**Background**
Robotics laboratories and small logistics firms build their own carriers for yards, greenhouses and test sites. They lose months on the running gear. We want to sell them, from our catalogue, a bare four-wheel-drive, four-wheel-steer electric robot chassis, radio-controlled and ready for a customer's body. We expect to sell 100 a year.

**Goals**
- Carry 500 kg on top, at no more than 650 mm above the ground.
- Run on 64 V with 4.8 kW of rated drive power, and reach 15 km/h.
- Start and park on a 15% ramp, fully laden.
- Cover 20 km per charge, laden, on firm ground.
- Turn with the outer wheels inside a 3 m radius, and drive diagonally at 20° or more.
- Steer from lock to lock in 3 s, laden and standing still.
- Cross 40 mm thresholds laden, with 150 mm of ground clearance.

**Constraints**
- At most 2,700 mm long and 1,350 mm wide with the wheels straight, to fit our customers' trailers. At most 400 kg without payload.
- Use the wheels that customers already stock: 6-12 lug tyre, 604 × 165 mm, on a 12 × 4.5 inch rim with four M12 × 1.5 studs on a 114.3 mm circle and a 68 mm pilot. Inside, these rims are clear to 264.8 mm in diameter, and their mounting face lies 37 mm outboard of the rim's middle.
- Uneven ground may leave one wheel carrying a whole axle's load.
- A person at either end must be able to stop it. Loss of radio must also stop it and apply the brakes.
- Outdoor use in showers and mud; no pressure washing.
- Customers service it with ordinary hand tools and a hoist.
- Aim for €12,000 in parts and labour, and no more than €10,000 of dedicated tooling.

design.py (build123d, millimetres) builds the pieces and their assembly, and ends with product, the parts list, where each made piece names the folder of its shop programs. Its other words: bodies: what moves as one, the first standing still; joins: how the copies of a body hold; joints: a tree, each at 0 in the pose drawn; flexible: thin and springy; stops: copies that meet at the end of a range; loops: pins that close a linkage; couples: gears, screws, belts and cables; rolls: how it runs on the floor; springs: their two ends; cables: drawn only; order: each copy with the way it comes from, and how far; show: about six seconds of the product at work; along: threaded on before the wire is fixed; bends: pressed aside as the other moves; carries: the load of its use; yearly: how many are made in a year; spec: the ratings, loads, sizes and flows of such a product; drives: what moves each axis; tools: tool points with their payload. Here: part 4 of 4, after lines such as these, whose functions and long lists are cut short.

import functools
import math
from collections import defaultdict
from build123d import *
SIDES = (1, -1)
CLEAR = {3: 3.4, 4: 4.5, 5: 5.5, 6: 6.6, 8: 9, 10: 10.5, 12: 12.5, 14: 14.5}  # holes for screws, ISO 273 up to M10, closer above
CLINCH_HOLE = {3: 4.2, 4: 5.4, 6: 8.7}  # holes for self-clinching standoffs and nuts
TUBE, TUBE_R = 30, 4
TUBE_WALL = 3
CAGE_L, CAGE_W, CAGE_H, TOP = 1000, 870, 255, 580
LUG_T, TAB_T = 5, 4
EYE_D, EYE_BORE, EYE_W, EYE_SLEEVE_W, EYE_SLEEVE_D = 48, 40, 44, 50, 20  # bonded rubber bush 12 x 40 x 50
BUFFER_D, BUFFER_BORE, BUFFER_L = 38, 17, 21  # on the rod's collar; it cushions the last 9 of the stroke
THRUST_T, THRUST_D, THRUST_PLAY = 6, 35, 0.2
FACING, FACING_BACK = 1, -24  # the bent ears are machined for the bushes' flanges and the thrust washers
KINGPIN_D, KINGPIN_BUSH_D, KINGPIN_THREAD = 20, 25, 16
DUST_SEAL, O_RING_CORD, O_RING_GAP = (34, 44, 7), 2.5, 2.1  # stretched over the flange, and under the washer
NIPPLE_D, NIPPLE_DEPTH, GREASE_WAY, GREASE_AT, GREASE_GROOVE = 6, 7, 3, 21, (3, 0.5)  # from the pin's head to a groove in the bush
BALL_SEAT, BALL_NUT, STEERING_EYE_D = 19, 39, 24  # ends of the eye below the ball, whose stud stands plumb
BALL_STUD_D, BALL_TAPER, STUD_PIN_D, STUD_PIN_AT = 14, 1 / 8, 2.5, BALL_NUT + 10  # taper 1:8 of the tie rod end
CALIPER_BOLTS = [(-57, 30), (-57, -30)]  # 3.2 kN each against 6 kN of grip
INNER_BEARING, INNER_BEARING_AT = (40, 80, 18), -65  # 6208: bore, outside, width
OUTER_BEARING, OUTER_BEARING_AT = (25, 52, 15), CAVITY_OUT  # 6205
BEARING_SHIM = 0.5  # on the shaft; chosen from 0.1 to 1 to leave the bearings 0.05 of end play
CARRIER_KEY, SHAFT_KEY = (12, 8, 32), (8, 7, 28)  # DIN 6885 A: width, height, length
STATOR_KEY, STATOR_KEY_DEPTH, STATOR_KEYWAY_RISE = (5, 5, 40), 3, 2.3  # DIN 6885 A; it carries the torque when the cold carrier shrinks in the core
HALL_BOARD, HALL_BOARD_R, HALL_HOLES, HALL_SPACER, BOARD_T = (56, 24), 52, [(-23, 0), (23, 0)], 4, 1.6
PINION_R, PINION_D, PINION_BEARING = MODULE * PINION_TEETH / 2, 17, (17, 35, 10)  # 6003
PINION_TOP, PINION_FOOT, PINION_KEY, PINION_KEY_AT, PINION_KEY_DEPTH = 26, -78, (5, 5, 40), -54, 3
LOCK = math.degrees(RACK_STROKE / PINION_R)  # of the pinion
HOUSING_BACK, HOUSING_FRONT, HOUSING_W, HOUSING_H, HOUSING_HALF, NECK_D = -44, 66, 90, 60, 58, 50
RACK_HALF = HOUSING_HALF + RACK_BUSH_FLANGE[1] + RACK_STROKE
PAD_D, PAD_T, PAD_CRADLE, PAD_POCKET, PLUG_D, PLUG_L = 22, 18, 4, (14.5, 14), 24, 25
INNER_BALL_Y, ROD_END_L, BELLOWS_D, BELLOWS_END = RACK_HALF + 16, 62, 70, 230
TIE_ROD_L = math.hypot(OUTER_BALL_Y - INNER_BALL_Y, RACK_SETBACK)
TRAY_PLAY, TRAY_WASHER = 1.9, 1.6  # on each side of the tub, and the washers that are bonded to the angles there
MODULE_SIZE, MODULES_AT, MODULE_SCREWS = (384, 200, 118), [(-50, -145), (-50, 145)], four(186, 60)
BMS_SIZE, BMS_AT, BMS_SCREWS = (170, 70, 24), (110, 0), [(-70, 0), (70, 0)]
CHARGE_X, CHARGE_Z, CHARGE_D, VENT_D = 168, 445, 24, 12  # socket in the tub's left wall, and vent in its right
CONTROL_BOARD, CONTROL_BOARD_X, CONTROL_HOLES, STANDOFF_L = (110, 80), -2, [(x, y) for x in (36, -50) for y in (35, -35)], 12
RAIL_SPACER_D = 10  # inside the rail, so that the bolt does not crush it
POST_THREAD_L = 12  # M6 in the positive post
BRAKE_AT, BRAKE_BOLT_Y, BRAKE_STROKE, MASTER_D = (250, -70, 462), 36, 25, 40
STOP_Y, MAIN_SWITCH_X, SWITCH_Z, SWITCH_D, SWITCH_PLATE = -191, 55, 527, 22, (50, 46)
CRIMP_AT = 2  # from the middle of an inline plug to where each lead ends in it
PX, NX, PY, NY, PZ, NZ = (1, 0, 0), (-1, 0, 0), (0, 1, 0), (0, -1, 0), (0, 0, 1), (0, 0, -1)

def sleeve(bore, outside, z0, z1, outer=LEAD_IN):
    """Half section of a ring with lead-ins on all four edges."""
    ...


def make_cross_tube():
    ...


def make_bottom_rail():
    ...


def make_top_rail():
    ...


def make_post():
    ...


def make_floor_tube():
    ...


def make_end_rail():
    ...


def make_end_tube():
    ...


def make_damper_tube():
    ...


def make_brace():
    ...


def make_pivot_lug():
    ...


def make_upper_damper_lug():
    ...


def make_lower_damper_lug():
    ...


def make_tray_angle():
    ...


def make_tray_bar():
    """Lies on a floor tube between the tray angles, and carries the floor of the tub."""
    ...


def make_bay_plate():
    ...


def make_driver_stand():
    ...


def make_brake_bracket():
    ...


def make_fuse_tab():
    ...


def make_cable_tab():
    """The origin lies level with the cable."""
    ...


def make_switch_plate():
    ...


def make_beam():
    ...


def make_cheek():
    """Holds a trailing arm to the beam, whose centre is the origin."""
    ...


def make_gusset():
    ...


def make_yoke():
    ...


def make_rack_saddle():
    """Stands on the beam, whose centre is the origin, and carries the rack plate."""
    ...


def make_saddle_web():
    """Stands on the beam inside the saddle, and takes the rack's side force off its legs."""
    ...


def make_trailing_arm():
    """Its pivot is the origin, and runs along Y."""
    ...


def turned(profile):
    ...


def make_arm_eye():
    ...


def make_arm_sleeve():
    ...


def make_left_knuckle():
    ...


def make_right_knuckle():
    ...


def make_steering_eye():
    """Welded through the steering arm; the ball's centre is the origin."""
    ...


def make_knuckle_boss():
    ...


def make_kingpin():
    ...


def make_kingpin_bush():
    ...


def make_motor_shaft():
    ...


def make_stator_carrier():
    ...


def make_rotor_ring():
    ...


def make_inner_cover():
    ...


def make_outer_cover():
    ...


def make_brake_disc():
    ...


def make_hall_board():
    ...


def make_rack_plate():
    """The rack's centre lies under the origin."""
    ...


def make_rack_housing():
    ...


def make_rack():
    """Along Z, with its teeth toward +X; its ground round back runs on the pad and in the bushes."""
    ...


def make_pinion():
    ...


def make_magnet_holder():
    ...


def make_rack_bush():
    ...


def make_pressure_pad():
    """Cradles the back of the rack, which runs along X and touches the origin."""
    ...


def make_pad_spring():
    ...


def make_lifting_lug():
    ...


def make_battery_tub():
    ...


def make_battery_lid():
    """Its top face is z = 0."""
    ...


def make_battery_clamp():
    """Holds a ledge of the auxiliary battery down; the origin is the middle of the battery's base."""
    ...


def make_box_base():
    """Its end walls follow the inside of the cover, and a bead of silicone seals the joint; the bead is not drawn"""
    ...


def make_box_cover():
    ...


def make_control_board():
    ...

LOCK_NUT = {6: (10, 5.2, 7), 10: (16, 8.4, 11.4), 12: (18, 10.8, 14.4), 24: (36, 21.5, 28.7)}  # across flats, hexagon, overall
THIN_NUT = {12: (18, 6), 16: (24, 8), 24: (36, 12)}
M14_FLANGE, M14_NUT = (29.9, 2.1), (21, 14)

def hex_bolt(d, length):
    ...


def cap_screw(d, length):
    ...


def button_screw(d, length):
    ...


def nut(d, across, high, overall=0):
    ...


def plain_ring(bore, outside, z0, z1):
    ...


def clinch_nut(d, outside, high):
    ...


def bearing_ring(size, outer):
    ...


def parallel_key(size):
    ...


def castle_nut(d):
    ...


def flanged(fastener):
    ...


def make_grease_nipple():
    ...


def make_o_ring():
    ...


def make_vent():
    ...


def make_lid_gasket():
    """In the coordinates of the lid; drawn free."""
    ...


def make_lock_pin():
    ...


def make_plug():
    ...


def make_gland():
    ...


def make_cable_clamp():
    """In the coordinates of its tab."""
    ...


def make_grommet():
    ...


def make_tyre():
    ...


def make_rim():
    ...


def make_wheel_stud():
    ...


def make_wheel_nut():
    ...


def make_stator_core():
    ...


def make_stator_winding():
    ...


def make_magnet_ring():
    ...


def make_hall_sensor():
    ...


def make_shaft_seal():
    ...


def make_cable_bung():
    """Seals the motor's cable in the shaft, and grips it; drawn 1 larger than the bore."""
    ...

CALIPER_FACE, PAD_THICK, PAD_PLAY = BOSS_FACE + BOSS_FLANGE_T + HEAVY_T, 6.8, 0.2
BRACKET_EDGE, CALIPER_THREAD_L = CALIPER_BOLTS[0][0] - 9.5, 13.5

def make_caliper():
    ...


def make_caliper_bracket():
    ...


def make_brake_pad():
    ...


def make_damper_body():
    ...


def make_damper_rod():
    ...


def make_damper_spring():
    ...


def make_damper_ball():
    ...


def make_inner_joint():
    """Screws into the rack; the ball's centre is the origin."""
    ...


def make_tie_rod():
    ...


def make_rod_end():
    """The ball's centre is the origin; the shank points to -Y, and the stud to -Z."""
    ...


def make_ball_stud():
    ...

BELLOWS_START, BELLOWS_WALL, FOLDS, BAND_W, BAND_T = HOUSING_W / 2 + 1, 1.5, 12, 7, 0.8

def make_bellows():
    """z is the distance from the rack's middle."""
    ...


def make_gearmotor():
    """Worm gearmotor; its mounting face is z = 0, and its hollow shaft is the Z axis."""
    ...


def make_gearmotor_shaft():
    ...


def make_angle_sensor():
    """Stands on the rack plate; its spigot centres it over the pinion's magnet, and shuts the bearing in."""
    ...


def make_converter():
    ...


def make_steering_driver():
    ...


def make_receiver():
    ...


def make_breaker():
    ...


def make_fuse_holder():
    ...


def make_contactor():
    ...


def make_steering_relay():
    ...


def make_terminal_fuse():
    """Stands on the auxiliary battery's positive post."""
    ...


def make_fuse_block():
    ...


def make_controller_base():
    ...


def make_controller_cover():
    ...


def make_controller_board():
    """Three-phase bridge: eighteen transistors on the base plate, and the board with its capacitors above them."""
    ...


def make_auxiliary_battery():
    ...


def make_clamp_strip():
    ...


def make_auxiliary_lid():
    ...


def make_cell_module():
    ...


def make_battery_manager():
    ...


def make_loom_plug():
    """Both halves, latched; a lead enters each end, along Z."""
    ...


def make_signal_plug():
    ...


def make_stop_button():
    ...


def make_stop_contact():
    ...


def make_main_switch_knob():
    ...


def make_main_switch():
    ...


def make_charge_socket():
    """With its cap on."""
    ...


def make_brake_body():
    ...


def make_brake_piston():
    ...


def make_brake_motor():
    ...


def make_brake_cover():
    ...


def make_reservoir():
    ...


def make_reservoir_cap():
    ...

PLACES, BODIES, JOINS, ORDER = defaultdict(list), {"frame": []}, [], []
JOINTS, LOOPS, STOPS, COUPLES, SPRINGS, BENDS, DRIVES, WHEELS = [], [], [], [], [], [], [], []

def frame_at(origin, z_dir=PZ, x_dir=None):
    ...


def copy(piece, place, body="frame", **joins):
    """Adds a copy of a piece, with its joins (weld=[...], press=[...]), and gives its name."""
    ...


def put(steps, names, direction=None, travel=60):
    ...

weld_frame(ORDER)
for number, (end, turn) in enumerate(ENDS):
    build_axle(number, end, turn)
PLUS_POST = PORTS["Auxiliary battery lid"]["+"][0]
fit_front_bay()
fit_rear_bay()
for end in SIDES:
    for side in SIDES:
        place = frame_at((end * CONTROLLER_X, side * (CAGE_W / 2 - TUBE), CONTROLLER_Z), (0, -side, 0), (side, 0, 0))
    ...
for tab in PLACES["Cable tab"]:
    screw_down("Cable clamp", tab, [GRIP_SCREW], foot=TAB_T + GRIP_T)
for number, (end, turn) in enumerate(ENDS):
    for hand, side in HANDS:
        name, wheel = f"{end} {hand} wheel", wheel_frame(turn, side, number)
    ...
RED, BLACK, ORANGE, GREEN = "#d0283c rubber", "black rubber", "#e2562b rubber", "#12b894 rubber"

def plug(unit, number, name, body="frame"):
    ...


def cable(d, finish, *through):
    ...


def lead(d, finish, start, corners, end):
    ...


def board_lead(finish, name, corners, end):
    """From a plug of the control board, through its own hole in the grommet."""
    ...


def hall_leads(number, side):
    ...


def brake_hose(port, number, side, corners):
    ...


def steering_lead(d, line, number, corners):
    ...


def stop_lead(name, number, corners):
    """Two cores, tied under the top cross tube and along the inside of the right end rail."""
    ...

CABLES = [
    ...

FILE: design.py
    lead(8, BLACK, plug("Converter", 1, "-"), [42, (-48, -211, 509), (48, -226, 503), (93, 1, 544), (104, 129, 529), (246, 196, 562), 28], plug("Auxiliary battery lid", 1, "charge -")),
    lead(8, RED, plug("Main switch", 1, "out"), [60, (95, -100, 380), (95, 190, 385), 45], plug("Fuse block", 1, "+")),
    lead(8, BLACK, plug("Auxiliary battery lid", 1, "-"), [50, (353, 195, 536), (287, 178, 459), 25], plug("Fuse block", 1, "-")),
    lead(6, RED, plug("Fuse block", 1, "A1"), [23, (297, 36, 379), 31], plug("Steering relay", 1, "in 1")),
    lead(6, RED, plug("Steering relay", 1, "out 1"), [40, (400, -10, 420), (460, 60, 520), 25], plug("Steering driver", 1, "+")),
    lead(6, BLACK, plug("Fuse block", 1, "A2"), [35, (342, 191, 402), (450, 191, 540), 25], plug("Steering driver", 1, "-")),
    lead(6, RED, plug("Fuse block", 1, "B1"), [26, (111, 35, 378), 3], plug("Steering relay", 1, "in 2")),
    lead(6, BLACK, plug("Steering relay", 1, "out 2"), [14, (54, -185, 475), (-57, -206, 478), (-278, -226, 504), (-425, -42, 524), 37], plug("Steering driver", 2, "+")),
    lead(6, BLACK, plug("Fuse block", 1, "B2"), [35, (79, -189, 519), (-31, -273, 510), (-255, -236, 536), (-426, -65, 512), 50], plug("Steering driver", 2, "-")),
    lead(5, RED, plug("Fuse block", 1, "A3"), [25, (290, 60, 440), (170, 0, 420), (170, -150, 430), 45], plug("Brake cover", 1, "+")),
    lead(5, BLACK, plug("Fuse block", 1, "A4"), [25, (290, 70, 450), (160, 0, 420), (160, -150, 420), 55], plug("Brake cover", 1, "-")),
    lead(5, RED, plug("Terminal fuse", 1, "brake"), [160, (83, -70, 526), 7], plug("Brake cover", 1, "reserve +")),
    lead(5, BLACK, plug("Auxiliary battery lid", 1, "brake -"), [20, (300, 200, 560), (110, 100, 500), (110, -100, 490), 90], plug("Brake cover", 1, "reserve -")),
    board_lead(RED, "supply, +", [30, (32, 181, 540), 9], plug("Fuse block", 1, "B3")),
    board_lead(BLACK, "supply, -", [16, (70, 160, 535), 30], plug("Fuse block", 1, "B4")),
    # steering
    steering_lead(8, "steering", 0, [41, 106]),
    steering_lead(4, "sensor", 0, [18, (494, -117, 539), 23]),
    steering_lead(8, "steering", 1, [46, 88]),
    steering_lead(4, "sensor", 1, [32, 85]),
    # brakes
    brake_hose("3", 0, -1, [155, 59]),
    brake_hose("4", 0, 1, [54, (505, -25, 367), 137]),
    brake_hose("1", 1, 1, [17, (-77, -247, 465), 17]),
    brake_hose("2", 1, -1, [33, (87, 128, 467), (76, 393, 393), (-460, 383, 411), (-513, 237, 462), 16]),
    # CAN, radio, stop button and contactor
    board_lead(GREEN, "CAN front", [20, (13, 180, 565), 26], plug("Controller cover", 1, "CAN in")),
    lead(5, BLACK, plug("Controller cover", 1, "CAN out"), [38, (442, 246, 575), (405, -81, 551), (311, -237, 567), 11], plug("Controller cover", 2, "CAN in")),
    lead(5, GREEN, plug("Controller cover", 2, "CAN out"), [57, 47], plug("Brake cover", 1, "CAN in")),
    lead(5, BLACK, plug("Brake cover", 1, "CAN out"), [199, (416, -227, 394), (468, -93, 555), 48], plug("Steering driver", 1, "CAN")),
    board_lead(GREEN, "CAN rear", [90, 106], plug("Controller cover", 3, "CAN out")),
    lead(5, BLACK, plug("Controller cover", 3, "CAN in"), [24, (-452, 233, 509), (-450, -172, 509), 52], plug("Controller cover", 4, "CAN out")),
    lead(5, BLACK, plug("Controller cover", 4, "CAN in"), [129, (-445, -96, 516), (-412, 136, 533), 25], plug("Steering driver", 2, "CAN")),
    board_lead(GREEN, "radio", [16, (-74, 149, 507), 6], plug("Receiver", 1, "out")),
    board_lead(GREEN, "coil", [23, 37], plug("Contactor", 1, "coil")),
    lead(4, BLACK, plug("Contactor", 1, "coil on"), [44, (121, 154, 468), (166, 3, 407), 11], plug("Steering relay", 1, "coil")),
    lead(4, BLACK, plug("Steering relay", 1, "coil on"), [120, 45], plug("Brake cover", 1, "release")),
    stop_lead("stop, rear", 2, [37, (-130, 155, 558), (-434, -55, 547), 40]),
    stop_lead("stop, front", 1, [4, (23, 146, 520), (226, -113, 420), (330, -219, 465), 17]),
    *[hall for number in range(2) for side in SIDES for hall in hall_leads(number, side)],
]


def part_lead(spot, direction):
    """Cuts the lead that passes an inline plug into the two that end in it."""
    def miss(a, b):
        a, chord = Vector(a[1]), Vector(b[1]) - Vector(a[1])
        return (a + chord * max(0, min(1, (spot - a).dot(chord) / chord.dot(chord))) - spot).length

    _, n, k = min((miss(*pair), n, k) for n, line in enumerate(CABLES) for k, pair in enumerate(zip(line["through"], line["through"][1:])))
    d, finish, route = CABLES[n]["d"], CABLES[n]["finish"], [(body, Vector(at), Vector(heading)) for body, at, heading in CABLES[n]["through"]]
    along = direction if direction.dot(route[k + 1][1] - route[k][1]) > 0 else -direction
    before, after = ([tie for tie in half if (tie[1] - spot).length > 12] for half in (route[:k + 1], route[k + 1:]))
    CABLES[n:n + 1] = [cable(d, finish, *before, ("frame", spot - along * CRIMP_AT, along)), cable(d, finish, ("frame", spot + along * CRIMP_AT, along), *after)]


PLUGS = {
    "Bus plug": [((-401, 260, 525), (-0.64, -0.74, -0.2))],
    "Loom plug": [
        ((93, -299, 530), (-0.71, -0.7, -0.08)), ((-58, -246, 530), (0.89, -0.46, -0.02)), ((99, 67, 536), (0.11, 0.99, -0.11))],
    "Signal plug": [
        ((71, 152, 490), (0.56, -0.18, -0.81)), ((-36, 211, 525), (0.88, 0.47, 0.11)), ((-1, 172, 531), (0.99, 0.06, -0.16)), ((153, -258, 540), (0.32, 0.92, -0.24)),
        ((-35, 176, 544), (0.92, 0.11, 0.38)), ((-181, -268, 549), (-0.83, 0.54, -0.1)), ((45, 222, 565), (0.63, 0.77, 0.01)), ((117, 313, 565), (0.62, 0.79, 0.0))],
}
for piece, places in PLUGS.items():
    for spot, direction in places:
        put(ORDER, [copy(piece, frame_at(spot, direction, Vector(direction).cross(Vector(NZ))))], PZ, 120)
        part_lead(Vector(spot), Vector(direction).normalized())


def copies(piece, shape):
    return [place * shape for place in PLACES[piece]]


if __name__ == "__main__":
    assembly = Compound(children=[
        *copies("Cross tube", make_cross_tube()),  # Cross tube
        *copies("Bottom rail", make_bottom_rail()),  # Bottom rail
        *copies("Top rail", make_top_rail()),  # Top rail
        *copies("Post", make_post()),  # Post
        *copies("Floor tube", make_floor_tube()),  # Floor tube
        *copies("End rail", make_end_rail()),  # End rail
        *copies("End tube", make_end_tube()),  # End tube
        *copies("Damper tube", make_damper_tube()),  # Damper tube
        *copies("Brace", make_brace()),  # Brace
        *copies("Pivot lug", make_pivot_lug()),  # Pivot lug
        *copies("Upper damper lug", make_upper_damper_lug()),  # Upper damper lug
        *copies("Tray angle", make_tray_angle()),  # Tray angle
        *copies("Bay plate", make_bay_plate()),  # Bay plate
        *copies("Driver stand", make_driver_stand()),  # Driver stand
        *copies("Brake bracket", make_brake_bracket()),  # Brake bracket
        *copies("Fuse tab", make_fuse_tab()),  # Fuse tab
        *copies("Switch plate", make_switch_plate()),  # Switch plate
        *copies("Beam", make_beam()),  # Beam
        *copies("Rack saddle", make_rack_saddle()),  # Rack saddle
        *copies("Yoke", make_yoke()),  # Yoke
        *copies("Gusset", make_gusset()),  # Gusset
        *copies("Cheek", make_cheek()),  # Cheek
        *copies("Lower damper lug", make_lower_damper_lug()),  # Lower damper lug
        *copies("Trailing arm", make_trailing_arm()),  # Trailing arm
        *copies("Arm eye", make_arm_eye()),  # Arm eye
        *copies("Left knuckle", make_left_knuckle()),  # Left knuckle
        *copies("Right knuckle", make_right_knuckle()),  # Right knuckle
        *copies("Knuckle boss", make_knuckle_boss()),  # Knuckle boss
        *copies("Kingpin", make_kingpin()),  # Kingpin
        *copies("Kingpin bush", make_kingpin_bush()),  # Kingpin bush
        *copies("Motor shaft", make_motor_shaft()),  # Motor shaft
        *copies("Stator carrier", make_stator_carrier()),  # Stator carrier
        *copies("Rotor ring", make_rotor_ring()),  # Rotor ring
        *copies("Inner cover", make_inner_cover()),  # Inner cover
        *copies("Outer cover", make_outer_cover()),  # Outer cover
        *copies("Brake disc", make_brake_disc()),  # Brake disc
        *copies("Hall board", make_hall_board()),  # Hall board
        *copies("Rack plate", make_rack_plate()),  # Rack plate
        *copies("Rack housing", make_rack_housing()),  # Rack housing
        *copies("Rack", make_rack()),  # Rack
        *copies("Pinion", make_pinion()),  # Pinion
        *copies("Rack bush", make_rack_bush()),  # Rack bush
        *copies("Pressure pad", make_pressure_pad()),  # Pressure pad
        *copies("Pad spring", make_pad_spring()),  # Pad spring
        *copies("Battery tub", make_battery_tub()),  # Battery tub
        *copies("Battery lid", make_battery_lid()),  # Battery lid
        *copies("Battery clamp", make_battery_clamp()),  # Battery clamp
        *copies("Box base", make_box_base()),  # Box base
        *copies("Box cover", make_box_cover()),  # Box cover
        *copies("Control board", make_control_board()),  # Control board
        *copies("Tray bar", make_tray_bar()),  # Tray bar
        *copies("Cable tab", make_cable_tab()),  # Cable tab
        *copies("Saddle web", make_saddle_web()),  # Saddle web
        *copies("Arm sleeve", make_arm_sleeve()),  # Arm sleeve
        *copies("Steering eye", make_steering_eye()),  # Steering eye
        *copies("Magnet holder", make_magnet_holder()),  # Magnet holder
        *copies("Lifting lug", make_lifting_lug()),  # Lifting lug
        *copies("Arm bush", plain_ring(EYE_SLEEVE_D + 0.1, EYE_BORE, -EYE_W / 2, EYE_W / 2)),  # Arm bush
        *copies("Arm bush sleeve", turned(sleeve(12.2, EYE_SLEEVE_D, -EYE_SLEEVE_W / 2, EYE_SLEEVE_W / 2, outer=1))),  # Arm bush sleeve
        *copies("Damper body", make_damper_body()),  # Damper body
        *copies("Damper rod", make_damper_rod()),  # Damper rod
        *copies("Damper spring", make_damper_spring()),  # Damper spring
        *copies("Damper ball", make_damper_ball()),  # Damper ball
        *copies("Kingpin washer", plain_ring(17, 30, 0, 3)),  # Kingpin washer
        *copies("Kingpin shim", plain_ring(20.2, THRUST_D, -FACING, 0)),  # Kingpin shim
        *copies("Castle nut", castle_nut(KINGPIN_THREAD)),  # Castle nut
        *copies("Lock pin", make_lock_pin()),  # Lock pin
        *copies("Carrier key", parallel_key(CARRIER_KEY)),  # Carrier key
        *copies("Shaft key", parallel_key(SHAFT_KEY)),  # Shaft key
        *copies("Stator key", parallel_key(STATOR_KEY)),  # Stator key
        *copies("Stator core", make_stator_core()),  # Stator core
        *copies("Stator winding", make_stator_winding()),  # Stator winding
        *copies("Magnet ring", make_magnet_ring()),  # Magnet ring
        *copies("Hall sensor", make_hall_sensor()),  # Hall sensor
        *copies("Board spacer", plain_ring(3.2, 6, 0, HALL_SPACER)),  # Board spacer
        *copies("Hall board screw", cap_screw(3, 12)),  # Hall board screw
        *copies("Inner bearing cone", bearing_ring(INNER_BEARING, False)),  # Inner bearing cone
        *copies("Inner bearing cup", bearing_ring(INNER_BEARING, True)),  # Inner bearing cup
        *copies("Outer bearing cone", bearing_ring(OUTER_BEARING, False)),  # Outer bearing cone
        *copies("Outer bearing cup", bearing_ring(OUTER_BEARING, True)),  # Outer bearing cup
        *copies("Bearing shim", plain_ring(25.1, 32, 0, BEARING_SHIM)),  # Bearing shim
        *copies("Cover screw", cap_screw(5, 16)),  # Cover screw
        *copies("Wheel stud", make_wheel_stud()),  # Wheel stud
        *copies("Shaft seal", make_shaft_seal()),  # Shaft seal
        *copies("Cable bung", make_cable_bung()),  # Cable bung
        *copies("Disc screw", button_screw(8, 16)),  # Disc screw
        *copies("Shaft washer", plain_ring(25, 44, 0, 4)),  # Shaft washer
        *copies("Shaft nut", nut(24, *LOCK_NUT[24])),  # Shaft nut
        *copies("Caliper", make_caliper()),  # Caliper
        *copies("Brake pad", make_brake_pad()),  # Brake pad
        *copies("Caliper bolt", hex_bolt(10, 25)),  # Caliper bolt
        *copies("Rim", make_rim()),  # Rim
        *copies("Tyre", make_tyre()),  # Tyre
        *copies("Wheel nut", make_wheel_nut()),  # Wheel nut
        *copies("Sensor magnet", turned([(0, 0), (3, 0), (3, 3), (0, 3)])),  # Sensor magnet
        *copies("Pinion bearing cone", bearing_ring(PINION_BEARING, False)),  # Pinion bearing cone
        *copies("Pinion bearing cup", bearing_ring(PINION_BEARING, True)),  # Pinion bearing cup
        *copies("Plug", make_plug()),  # Plug
        *copies("Pinion key", parallel_key(PINION_KEY)),  # Pinion key
        *copies("Gearmotor", make_gearmotor()),  # Gearmotor
        *copies("Gearmotor shaft", make_gearmotor_shaft()),  # Gearmotor shaft
        *copies("Gearmotor screw", cap_screw(6, 90)),  # Gearmotor screw
        *copies("Angle sensor", make_angle_sensor()),  # Angle sensor
        *copies("Inner joint", make_inner_joint()),  # Inner joint
        *copies("Tie rod", make_tie_rod()),  # Tie rod
        *copies("Bellows", make_bellows()),  # Bellows
        *copies("Large band", plain_ring(NECK_D + 4, NECK_D + 4 + 2 * BAND_T, 0, BAND_W)),  # Large band
        *copies("Small band", plain_ring(16, 16 + 2 * BAND_T, 0, BAND_W)),  # Small band
        *copies("Tie rod lock nut", nut(12, *THIN_NUT[12])),  # Tie rod lock nut
        *copies("Rod end", make_rod_end()),  # Rod end
        *copies("Ball stud", make_ball_stud()),  # Ball stud
        *copies("Ball stud nut", castle_nut(10)),  # Ball stud nut
        *copies("Housing bolt", hex_bolt(8, 20)),  # Housing bolt
        *copies("Saddle bolt", hex_bolt(10, 25)),  # Saddle bolt
        *copies("Arm bolt", flanged(hex_bolt(14, 70))),  # Arm bolt
        *copies("Damper bolt", hex_bolt(10, 50)),  # Damper bolt
        *copies("Pivot bolt", hex_bolt(12, 80)),  # Pivot bolt
        *copies("M10 nut", nut(10, *LOCK_NUT[10])),  # M10 nut
        *copies("M12 nut", nut(12, *LOCK_NUT[12])),  # M12 nut
        *copies("Brake body", make_brake_body()),  # Brake body
        *copies("Brake motor", make_brake_motor()),  # Brake motor
        *copies("Brake cover", make_brake_cover()),  # Brake cover
        *copies("Reservoir", make_reservoir()),  # Reservoir
        *copies("Reservoir cap", make_reservoir_cap()),  # Reservoir cap
        *copies("Brake piston", make_brake_piston()),  # Brake piston
        *copies("Brake bolt", hex_bolt(8, 16)),  # Brake bolt
        *copies("Auxiliary battery", make_auxiliary_battery()),  # Auxiliary battery
        *copies("Auxiliary battery lid", make_auxiliary_lid()),  # Auxiliary battery lid
        *copies("Clamp strip", make_clamp_strip()),  # Clamp strip
        *copies("Cell module", make_cell_module()),  # Cell module
        *copies("Battery manager", make_battery_manager()),  # Battery manager
        *copies("Gland", make_gland()),  # Gland
        *copies("Gland nut", nut(16, *THIN_NUT[16])),  # Gland nut
        *copies("Charge socket", make_charge_socket()),  # Charge socket
        *copies("Socket nut", nut(24, *THIN_NUT[24])),  # Socket nut
        *copies("M4 clinch nut", clinch_nut(4, 7.9, 2)),  # M4 clinch nut
        *copies("M6 clinch nut", clinch_nut(6, 11, 4)),  # M6 clinch nut
        *copies("Tub screw", button_screw(6, 12)),  # Tub screw
        *copies("Tray washer", plain_ring(6.4, 12, 0, TRAY_WASHER)),  # Tray washer
        *copies("Unit screw", button_screw(4, 8)),  # Unit screw
        *copies("Standoff", plain_ring(3, CLINCH_HOLE[3], 0, STANDOFF_L)),  # Standoff
        *copies("Grommet", make_grommet()),  # Grommet
        *copies("Control board screw", cap_screw(3, 6)),  # Control board screw
        *copies("Converter", make_converter()),  # Converter
        *copies("Steering driver", make_steering_driver()),  # Steering driver
        *copies("Receiver", make_receiver()),  # Receiver
        *copies("Breaker", make_breaker()),  # Breaker
        *copies("Fuse holder", make_fuse_holder()),  # Fuse holder
        *copies("Contactor", make_contactor()),  # Contactor
        *copies("Fuse block", make_fuse_block()),  # Fuse block
        *copies("Stop button", make_stop_button()),  # Stop button
        *copies("Stop contact", make_stop_contact()),  # Stop contact
        *copies("Main switch knob", make_main_switch_knob()),  # Main switch knob
        *copies("Main switch", make_main_switch()),  # Main switch
        *copies("Controller base", make_controller_base()),  # Controller base
        *copies("Controller cover", make_controller_cover()),  # Controller cover
        *copies("Controller board", make_controller_board()),  # Controller board
        *copies("Controller bolt", button_screw(6, 55)),  # Controller bolt
        *copies("Rail spacer", plain_ring(CLEAR[6], RAIL_SPACER_D, TUBE_WALL - TUBE, 0)),  # Rail spacer
        *copies("Cable clamp", make_cable_clamp()),  # Cable clamp
        *copies("Bus plug", make_loom_plug()),  # Bus plug
        *copies("Loom plug", make_loom_plug()),  # Loom plug
        *copies("Signal plug", make_signal_plug()),  # Signal plug
        *copies("M6 nut", nut(6, *LOCK_NUT[6])),  # M6 nut
        *copies("Arm nut", flanged(nut(14, *M14_NUT))),  # Arm nut
        *copies("Damper buffer", plain_ring(BUFFER_BORE, BUFFER_D, -BUFFER_L, 0)),  # Damper buffer
        *copies("Kingpin seal", plain_ring(*DUST_SEAL[:2], -DUST_SEAL[2], 0)),  # Kingpin seal
        *copies("Kingpin O-ring", make_o_ring()),  # Kingpin O-ring
        *copies("Grease nipple", make_grease_nipple()),  # Grease nipple
        *copies("Caliper bracket", make_caliper_bracket()),  # Caliper bracket
        *copies("Stud lock pin", plain_ring(STUD_PIN_D - 1, STUD_PIN_D, -8, 8)),  # Stud lock pin
        *copies("Plug lock nut", nut(24, *THIN_NUT[24])),  # Plug lock nut
        *copies("Lid gasket", make_lid_gasket()),  # Lid gasket
        *copies("Vent", make_vent()),  # Vent
        *copies("Vent nut", nut(12, *THIN_NUT[12])),  # Vent nut
        *copies("Steering relay", make_steering_relay()),  # Steering relay
        *copies("Terminal fuse", make_terminal_fuse()),  # Terminal fuse

        *copies("Terminal screw", button_screw(6, 12)),  # Terminal screw
    ])

FRAME_PAINT, BLACK_PAINT, CASE_PAINT = "#55575c paint", "black paint", "#1d2027 paint"
ARM_BUSH_UNIT = "bonded rubber suspension bush 12 x 40 x 50"
DAMPER_UNIT = "coil-over damper 200 mm, stroke 59, spring 75 N/mm with 6 mm preload, rubber bump and rebound stops, spherical eyes"
STATOR_UNIT = "wound stator of a frameless hub motor 227 x 45, 48 slots, 64 V 1200 W, with thermistor"
CALIPER_UNIT = "floating hydraulic brake caliper with steel bracket, pads and two bleeders, piston 32"
WHEEL_UNIT = "alloy wheel 12 x 4.5, 4 x 114.3, with lug tyre 6-12 (604 x 165) fitted"
GEARMOTOR_UNIT = "worm gearmotor 12 V 300 W, 80:1, centre distance 50, hollow shaft 17"
TIE_ROD_UNIT, ROD_END_UNIT = "inner tie rod with axial ball joint, M12x1.25", "tie rod end ball joint, M12x1.25, stud 14 with taper 1:8"
BRAKE_UNIT = "electro-hydraulic brake actuator 12 V 300 W with tandem master cylinder, parking latch, CAN, two supply inputs and a release input that applies it when open"
AUX_UNIT = "sealed lead-acid battery 12 V 38 Ah"
STOP_UNIT = "emergency stop switch 22 mm, latching, normally closed, 6 A"
MAIN_SWITCH_UNIT = "battery isolator switch 12 V 150 A, for a 22 mm hole"
CONTROLLER_UNIT = "sine-wave motor controller 64 V 50 A, CAN"


def made(folder, material, finish):
    return {"folder": folder, "material": material, "finish": finish}


def thread(male, d, pitch, start, end):
    return {"male": male, "d": d, "pitch": pitch, "from": start, "to": end}


def bought(name, material, finish, grams, *threads):
    return {"bought": name, "material": material, "finish": finish, "grams": grams, **({"threads": list(threads)} if threads else {})}


JACKING = 0.75  # degrees by which the leaning kingpins lift an axle at full lock
PAYLOAD = 500

product = {
    "name": "Four-wheel-drive, four-wheel-steer electric robot chassis",
    "yearly": 100,
    # Screws that have no lock nut are fitted with thread-locker, which also seals those of the battery case; kingpins, bushes and rack are greased.
    "pieces": {
        "Cross tube": made("cross_tube", "structural steel S355", FRAME_PAINT),
        "Bottom rail": made("bottom_rail", "structural steel S355", FRAME_PAINT),
        "Top rail": made("top_rail", "structural steel S355", FRAME_PAINT),
        "Post": made("post", "structural steel S355", FRAME_PAINT),
        "Floor tube": made("floor_tube", "structural steel S355", FRAME_PAINT),
        "End rail": made("end_rail", "structural steel S355", FRAME_PAINT),
        "End tube": made("end_tube", "structural steel S355", FRAME_PAINT),
        "Damper tube": made("damper_tube", "structural steel S355", FRAME_PAINT),
        "Brace": made("brace", "structural steel S355", FRAME_PAINT),
        "Pivot lug": made("pivot_lug", "structural steel S355", FRAME_PAINT),
        "Upper damper lug": made("upper_damper_lug", "structural steel S355", FRAME_PAINT),
        "Tray angle": made("tray_angle", "mild steel S235", FRAME_PAINT),
        "Bay plate": made("bay_plate", "mild steel S235", FRAME_PAINT),
        "Driver stand": made("driver_stand", "mild steel S235", FRAME_PAINT),
        "Brake bracket": made("brake_bracket", "mild steel S235", FRAME_PAINT),
        "Fuse tab": made("fuse_tab", "mild steel S235", FRAME_PAINT),
        "Switch plate": made("switch_plate", "mild steel S235", FRAME_PAINT),
        "Beam": made("beam", "structural steel S355", FRAME_PAINT),
        "Rack saddle": made("rack_saddle", "structural steel S355", FRAME_PAINT),
        "Yoke": made("yoke", "structural steel S355", FRAME_PAINT),
        "Gusset": made("gusset", "structural steel S355", FRAME_PAINT),
        "Cheek": made("cheek", "structural steel S355", FRAME_PAINT),
        "Lower damper lug": made("lower_damper_lug", "structural steel S355", FRAME_PAINT),
        "Trailing arm": made("trailing_arm", "structural steel S355", FRAME_PAINT),
        "Arm eye": made("arm_eye", "structural steel S355", FRAME_PAINT),
        "Left knuckle": made("left_knuckle", "structural steel S355", BLACK_PAINT),
        "Right knuckle": made("right_knuckle", "structural steel S355", BLACK_PAINT),
        "Knuckle boss": made("knuckle_boss", "structural steel S355", BLACK_PAINT),
        "Kingpin": made("kingpin", "alloy steel 42CrMo4", "steel"),
        "Kingpin bush": made("kingpin_bush", "phosphor bronze", "bronze"),
        "Motor shaft": made("motor_shaft", "alloy steel 42CrMo4", "blackened steel"),
        # the foundry supplies the three castings tempered to T6, which no step lists
        "Stator carrier": made("stator_carrier", "aluminium A356", "aluminium"),
        "Rotor ring": made("rotor_ring", "mild steel S235", BLACK_PAINT),
        "Inner cover": made("inner_cover", "aluminium A356", BLACK_PAINT),
        "Outer cover": made("outer_cover", "aluminium A356", BLACK_PAINT),
        "Brake disc": made("brake_disc", "stainless steel 420", "stainless steel"),
        "Hall board": made("hall_board", "FR4", "green plastic"),
        "Rack plate": made("rack_plate", "structural steel S355", "zinc steel"),
        "Rack housing": made("rack_housing", "aluminium 6061-T6", "aluminium"),
        "Rack": made("rack", "alloy steel 42CrMo4", "steel"),
        "Pinion": made("pinion", "case-hardening steel 16MnCr5", "steel"),
        "Rack bush": made("rack_bush", "phosphor bronze", "bronze"),
        "Pressure pad": made("pressure_pad", "acetal (POM)", "white plastic"),
        "Pad spring": made("pad_spring", "spring steel", "steel"),
        "Battery tub": made("battery_tub", "steel DC01", CASE_PAINT),
        "Battery lid": made("battery_lid", "steel DC01", CASE_PAINT),
        "Battery clamp": made("battery_clamp", "steel DC01", "zinc steel"),
        "Box base": made("box_base", "aluminium 5052-H32", "aluminium"),
        "Box cover": made("box_cover", "aluminium 5052-H32", "aluminium"),
        "Control board": made("control_board", "FR4", "green plastic"),
        "Tray bar": made("tray_bar", "mild steel S235", FRAME_PAINT),
        "Cable tab": made("cable_tab", "mild steel S235", FRAME_PAINT),
        "Saddle web": made("saddle_web", "structural steel S355", FRAME_PAINT),
        "Arm sleeve": made("arm_sleeve", "structural steel S355", FRAME_PAINT),
        "Steering eye": made("steering_eye", "structural steel S355", BLACK_PAINT),
        "Magnet holder": made("magnet_holder", "brass C360", "brass"),
        "Lifting lug": made("lifting_lug", "mild steel S235", CASE_PAINT),
        "Arm bush": bought(ARM_BUSH_UNIT, "rubber NR", "black rubber", 90),
        "Arm bush sleeve": bought(ARM_BUSH_UNIT, "steel", "zinc steel", 75),
        "Damper body": bought(DAMPER_UNIT, "steel", "black paint", 480),
        "Damper rod": bought(DAMPER_UNIT, "steel", "blackened steel", 330),
        "Damper spring": bought(DAMPER_UNIT, "spring steel", "black paint", 530),
        "Damper ball": bought(DAMPER_UNIT, "steel", "zinc steel", 30),
        "Damper buffer": bought(DAMPER_UNIT, "rubber NR", "black rubber", 20),
        "Kingpin washer": {"bought": "ISO7089 M16"},
        "Kingpin seal": bought("dust seal ring 34 x 44 x 7", "rubber NBR", "black rubber", 4),
        "Kingpin O-ring": {"bought": "ORING 20x2.5"},
        "Grease nipple": bought("grease nipple DIN 71412 C M6x1", "steel", "zinc steel", 8, thread(True, NIPPLE_D, 1, (0, 0, -5.5), (0, 0, 0))),
        "Kingpin shim": bought("hardened thrust washer AS 2035, 20x35x1", "spring steel", "steel", 5),
        "Castle nut": bought("castle nut DIN 935 M16x1.5", "steel", "zinc steel", 38, thread(False, 16, 1.5, (0, 0, 0), (0, 0, 13))),
        "Lock pin": bought("spring pin ISO 8752 4x24", "spring steel", "steel", 1.5),
        "Carrier key": bought("parallel key DIN 6885 A 12x8x32", "steel C45", "steel", 22),
        "Shaft key": bought("parallel key DIN 6885 A 8x7x28", "steel C45", "steel", 11),
        "Stator key": bought("parallel key DIN 6885 A 5x5x40", "steel C45", "steel", 8),
        "Stator core": bought(STATOR_UNIT, "electrical steel M400-50A", "steel", 4200),
        "Stator winding": bought(STATOR_UNIT, "copper", "copper", 2100),
        "Magnet ring": bought("set of 44 rotor magnets, NdFeB N35SH 45 x 15 x 3, on their spacer strip", "NdFeB", "nickel", 670),
        "Hall sensor": bought("Hall latch SS41F", "plastic", "black plastic", 0.1),
        "Board spacer": bought("nylon spacer 6 x 3.2 x 4", "PA6", "white plastic", 0.1),
        "Hall board screw": {"bought": "ISO4762 M3x12"},
        "Inner bearing cone": bought("ball bearing 6208-2RS C4, 40 x 80 x 18", "bearing steel 100Cr6", "steel", 130),
        "Inner bearing cup": bought("ball bearing 6208-2RS C4, 40 x 80 x 18", "bearing steel 100Cr6", "steel", 240),
        "Outer bearing cone": {"bought": "BEARING 6205"},  # 2RS, clearance C4
        "Outer bearing cup": {"bought": "BEARING 6205"},
        "Bearing shim": bought("shim ring 25x32x0.5", "spring steel", "steel", 1.2),
        "Cover screw": {"bought": "ISO4762 M5x16"},
        "Wheel stud": bought("knurled wheel stud M12x1.5 x 55, 10.9", "steel", "zinc steel", 58, thread(True, 12, 1.5, (0, 0, 55), (0, 0, 17))),
        "Shaft seal": bought("radial shaft seal DIN 3760 A 40x55x7", "rubber NBR", "black rubber", 12),
        "Cable bung": bought("sealing grommet for an 11 mm cable in a 16 mm bore", "rubber NBR", "black rubber", 2),
        "Disc screw": {"bought": "ISO7380 M8x16"},
        "Shaft washer": {"bought": "ISO7089 M24"},
        "Shaft nut": {"bought": "ISO10511 M24x1.5"},  # 300 N m: 190 MPa on the shoulder
        "Caliper": bought(CALIPER_UNIT, "aluminium", "aluminium", 700),
        "Caliper bracket": bought(CALIPER_UNIT, "steel", "zinc steel", 105, *[thread(False, 10, 1.5, (x, y, CALIPER_FACE), (x, y, CALIPER_FACE + CALIPER_THREAD_L)) for x, y in CALIPER_BOLTS]),
        "Brake pad": bought(CALIPER_UNIT, "steel", "dark grey paint", 55),
        "Caliper bolt": {"bought": "ISO4017 M10x25"},  # class 10.9, 65 N m, on bare faces
        "Rim": bought(WHEEL_UNIT, "aluminium A356", "polished aluminium", 3600) | {"inside": "black paint"},
        "Tyre": bought(WHEEL_UNIT, "rubber NR", "#2a2b2d rubber", 8000),
        "Wheel nut": bought("capped wheel nut M12x1.5", "steel", "chrome", 45, thread(False, 12, 1.5, (0, 0, 0), (0, 0, 25))),
        "Sensor magnet": bought("diametrically magnetised sensor magnet 6 x 3, NdFeB N35H", "NdFeB", "nickel", 0.6),
        "Pinion bearing cone": {"bought": "BEARING 6003"},
        "Pinion bearing cup": {"bought": "BEARING 6003"},
        "Plug": bought("flat-point adjusting screw DIN 913 M24x1.5 x 25", "steel", "zinc steel", 75, thread(True, PLUG_D, 1.5, (0, 0, -PLUG_L), (0, 0, 0))),
        "Plug lock nut": {"bought": "ISO4035 M24x1.5"},
        "Pinion key": bought("parallel key DIN 6885 A 5x5x40", "steel C45", "steel", 8),
        "Gearmotor": bought(GEARMOTOR_UNIT, "aluminium", "dark grey paint", 3800),
        "Gearmotor shaft": bought(GEARMOTOR_UNIT, "steel", "steel", 900),
        "Gearmotor screw": {"bought": "ISO4762 M6x90"},
        "Angle sensor": bought("absolute multi-turn magnetic angle sensor 5 V, 40 mm", "aluminium", "aluminium", 45),
        "Inner joint": bought(TIE_ROD_UNIT, "steel", "steel", 110, thread(True, 12, 1.25, (0, 0, RACK_HALF - INNER_BALL_Y - 15), (0, 0, RACK_HALF - INNER_BALL_Y))),
        "Tie rod": bought(TIE_ROD_UNIT, "steel", "zinc steel", 140, thread(True, 12, 1.25, (0, 0, TIE_ROD_L - 30), (0, 0, TIE_ROD_L - 85))),
        "Bellows": bought("steering rack bellows 50 / 12 x 184", "rubber CR", "black rubber", 70),
        "Large band": bought("boot clamp 54 x 7", "stainless steel 304", "stainless steel", 7) | {"flexible": True},
        "Small band": bought("boot clamp 16 x 7", "stainless steel 304", "stainless steel", 3) | {"flexible": True},
        "Tie rod lock nut": {"bought": "ISO4035 M12x1.25"},
        "Rod end": bought(ROD_END_UNIT, "steel", "zinc steel", 170, thread(False, 12, 1.25, (0, -ROD_END_L, 0), (0, -22, 0))),
        "Ball stud": bought(ROD_END_UNIT, "steel", "blackened steel", 75, thread(True, 10, 1.25, (0, 0, -BALL_NUT - 15), (0, 0, 2 - BALL_NUT))),
        "Ball stud nut": bought("castle nut DIN 935 M10x1.25", "steel", "zinc steel", 12, thread(False, 10, 1.25, (0, 0, 0), (0, 0, 8))),
        "Stud lock pin": bought("spring pin ISO 8752 2.5x16", "spring steel", "steel", 0.4),
        "Housing bolt": {"bought": "ISO4017 M8x20"},
        "Saddle bolt": {"bought": "ISO4017 M10x25"},  # class 10.9
        "Arm bolt": bought("flange bolt DIN 6921 M14x70, 10.9", "steel", "zinc steel", 125, thread(True, 14, 2, (0, 0, -70), (0, 0, -36))),  # 190 N m, on bare faces
        "Arm nut": bought("all-metal flange lock nut DIN 6927 M14, class 10", "steel", "zinc steel", 32, thread(False, 14, 2, (0, 0, 0), (0, 0, M14_NUT[1]))),
        "Damper bolt": {"bought": "ISO4017 M10x50"},
        "Pivot bolt": {"bought": "ISO4017 M12x80"},
        "M10 nut": {"bought": "ISO7040 M10"},
        "M12 nut": {"bought": "ISO7040 M12"},
        "Brake body": bought(BRAKE_UNIT, "aluminium", "aluminium", 2100, *[thread(False, 8, 1.25, (0, side * BRAKE_BOLT_Y, 0), (16, side * BRAKE_BOLT_Y, 0)) for side in SIDES]),
        "Brake motor": bought(BRAKE_UNIT, "steel", "#d8d2bd paint", 1700),
        "Brake cover": bought(BRAKE_UNIT, "PBT-GF30", "black plastic", 450),
        "Reservoir": bought(BRAKE_UNIT, "PP", "#e9e6d8 plastic", 450),
        "Reservoir cap": bought(BRAKE_UNIT, "PP", "black plastic", 20),
        "Brake piston": bought(BRAKE_UNIT, "aluminium", "aluminium", 60),
        "Brake bolt": {"bought": "ISO4017 M8x16"},
        "Auxiliary battery": bought(AUX_UNIT, "ABS", "#0b5a5e plastic", 10500),
        "Auxiliary battery lid": bought(AUX_UNIT, "ABS", "black plastic", 500, thread(False, 6, 1, PLUS_POST, (*PLUS_POST[:2], PLUS_POST[2] - POST_THREAD_L))),
        "Clamp strip": bought("self-adhesive EPDM foam strip 9 x 3, 76 long", "foam", "black rubber", 0.3),
        "Cell module": bought("LiFePO4 module, 10 cells in series, 32 V 80 Ah, with thermistor", "aluminium", "#2d62b8 plastic", 18500, *[thread(False, 6, 1, (x, y, 0), (x, y, 14)) for x, y in MODULE_SCREWS]),
        "Battery manager": bought("battery management and protection board, 20S LiFePO4, 64 V 200 A, with a 30 A charge port", "aluminium", "red paint", 450, *[thread(False, 4, 0.7, (x, y, 0), (x, y, 10)) for x, y in BMS_SCREWS]),
        "Gland": {"bought": "GLAND M16"},
        "Gland nut": {"bought": "ISO4035 M16x1.5"},
        "Charge socket": bought("panel charge socket with fuse and cap, 80 V 30 A", "PA6", "black plastic", 45, thread(True, CHARGE_D, 1.5, (0, 0, -18), (0, 0, 0))),
        "Socket nut": {"bought": "ISO4035 M24x1.5"},
        "Vent": bought("membrane vent M12x1.5 with its seal, IP67", "PA6", "black plastic", 3, thread(True, VENT_D, 1.5, (0, 0, -10), (0, 0, 0))),
        "Vent nut": {"bought": "ISO4035 M12x1.5"},
        "Lid gasket": bought("self-adhesive closed-cell EPDM foam strip 8 x 4.5, 2 m", "foam", "black rubber", 11),
        "M4 clinch nut": {"bought": "CLINCH M4"},
        "M6 clinch nut": {"bought": "CLINCH M6"},
        "Tub screw": {"bought": "ISO7380 M6x12"},
        "Tray washer": {"bought": "ISO7089 M6"},
        "Unit screw": {"bought": "ISO7380 M4x8"},
        "Standoff": {"bought": "STANDOFF M3x12"},
        "Grommet": bought("oblong sealing grommet 76 x 14 for 2 mm sheet, its membrane pierced for each lead", "rubber EPDM", "black rubber", 5),
        "Control board screw": {"bought": "ISO4762 M3x6"},
        "Converter": bought("isolated DC-DC converter 64 V to 13.8 V, 800 W", "aluminium", "#c9cdcf paint", 2600),
        "Steering driver": bought("steering servo driver 12 V 40 A, CAN", "aluminium", "#a9bcc4 paint", 550),
        "Receiver": bought("radio receiver 2.4 GHz 5 V, S.BUS, with fail-safe", "ABS", "#34353c plastic", 220),
        "Breaker": bought("two-pole DC circuit breaker and isolator switch 125 V 160 A", "PA6", "white plastic", 320),
        "Fuse holder": bought("ANL fuse holder with fuse, 80 V (200 A traction, 100 A auxiliary)", "PC", "white plastic", 90),
        "Contactor": bought("DC contactor 80 V 200 A with precharge, coil 12 V 6 W", "PA6", "black plastic", 430),
        "Steering relay": bought("sealed two-pole power relay 12 V 2 x 70 A, coil 12 V 3 W", "PA6", "black plastic", 130),
        "Terminal fuse": bought("battery-post fuse holder with two fuses, 32 V (125 A main, 30 A brake)", "PA6", "black plastic", 80),
        "Terminal screw": {"bought": "ISO7380 M6x12"},
        "Fuse block": bought("five-way MIDI fuse block with negative bar, 80 V 250 A", "PA6", "black plastic", 380),
        "Stop button": bought(STOP_UNIT, "PA6", "red plastic", 25, thread(True, SWITCH_D, 1, (0, 0, -14), (0, 0, 0))),
        "Stop contact": bought(STOP_UNIT, "PA6", "black plastic", 25, thread(False, SWITCH_D, 1, (0, 0, -TAB_T), (0, 0, -TAB_T - 14))),
        "Main switch knob": bought(MAIN_SWITCH_UNIT, "PA6", "black plastic", 15, thread(True, SWITCH_D, 1, (0, 0, -14), (0, 0, 0))),
        "Main switch": bought(MAIN_SWITCH_UNIT, "PA6", "black plastic", 110, thread(False, SWITCH_D, 1, (0, 0, -TAB_T), (0, 0, -TAB_T - 14))),
        "Controller base": bought(CONTROLLER_UNIT, "aluminium", "#dcdcd6 paint", 1150),
        "Controller cover": bought(CONTROLLER_UNIT, "ABS", "black plastic", 220),
        "Controller board": bought(CONTROLLER_UNIT, "FR4", "green plastic", 330),
        "Controller bolt": {"bought": "ISO7380 M6x55"},
        "Rail spacer": bought("spacer sleeve 10 x 6.6 x 27", "steel", "zinc steel", 9),
        "Cable clamp": bought("rubber-lined cable clamp DIN 3016, 11 x 9", "steel", "black rubber", 4),
        "Bus plug": bought("latching inline plug and socket, 3 poles, for a CAN lead", "PA6", "white plastic", 14),
        "Loom plug": bought("latching inline plug and socket, one 8 mm contact for 16 mm2, 120 A", "PA6", "white plastic", 25),
        "Signal plug": bought("sealed inline plug and socket for signal leads", "PA6", "#12b894 plastic", 3),
        "M6 nut": {"bought": "ISO7040 M6"},
    },
    "bodies": BODIES,
    "joins": JOINS,
    "joints": JOINTS,
    "loops": LOOPS,
    "stops": STOPS,
    "couples": COUPLES,
    "springs": SPRINGS,
    "bends": BENDS,
    "drives": DRIVES,
    "rolls": {"along": PX, "wheels": WHEELS},
    "cables": CABLES,
    "order": ORDER,
    "tools": [{"on": "Top rail-1", "at": [0, 0, TOP], "payload_kg": PAYLOAD}],
    "carries": [{"on": [f"{piece}-{k}" for piece, count in (("Top rail", 2), ("End rail", 4)) for k in range(1, count + 1)], "newtons": PAYLOAD * 9.81}],
    "show": [
        {"move": {"roll": 250, "front suspension": 6}, "seconds": 0.5, "steady": True},
        {"move": {"roll": 500, "front suspension": 0}, "seconds": 0.5, "steady": True},
        {"move": {"roll": 750, "rear suspension": 6}, "seconds": 0.5, "steady": True},
        {"move": {"roll": 1000, "rear suspension": 0}, "seconds": 0.5, "steady": True},
        {"move": {"brake": BRAKE_STROKE}, "seconds": 0.3},
        {"move": {"brake": 0}, "seconds": 0.3},
        {"move": {"front steering": LOCK, "rear steering": -LOCK, "front suspension": JACKING, "rear suspension": JACKING}, "seconds": 1},
        {"move": {"front steering": -LOCK}, "seconds": 1.2},
        {"move": {"front steering": 0, "rear steering": 0, "front suspension": 0, "rear suspension": 0}, "seconds": 0.8},
        {"move": {"roll": 0}, "seconds": 1.5},
    ],
    "spec": {"grams": 290000, "size": [2396, 1184, 604], "volts": 64, "watts": 4800},
}
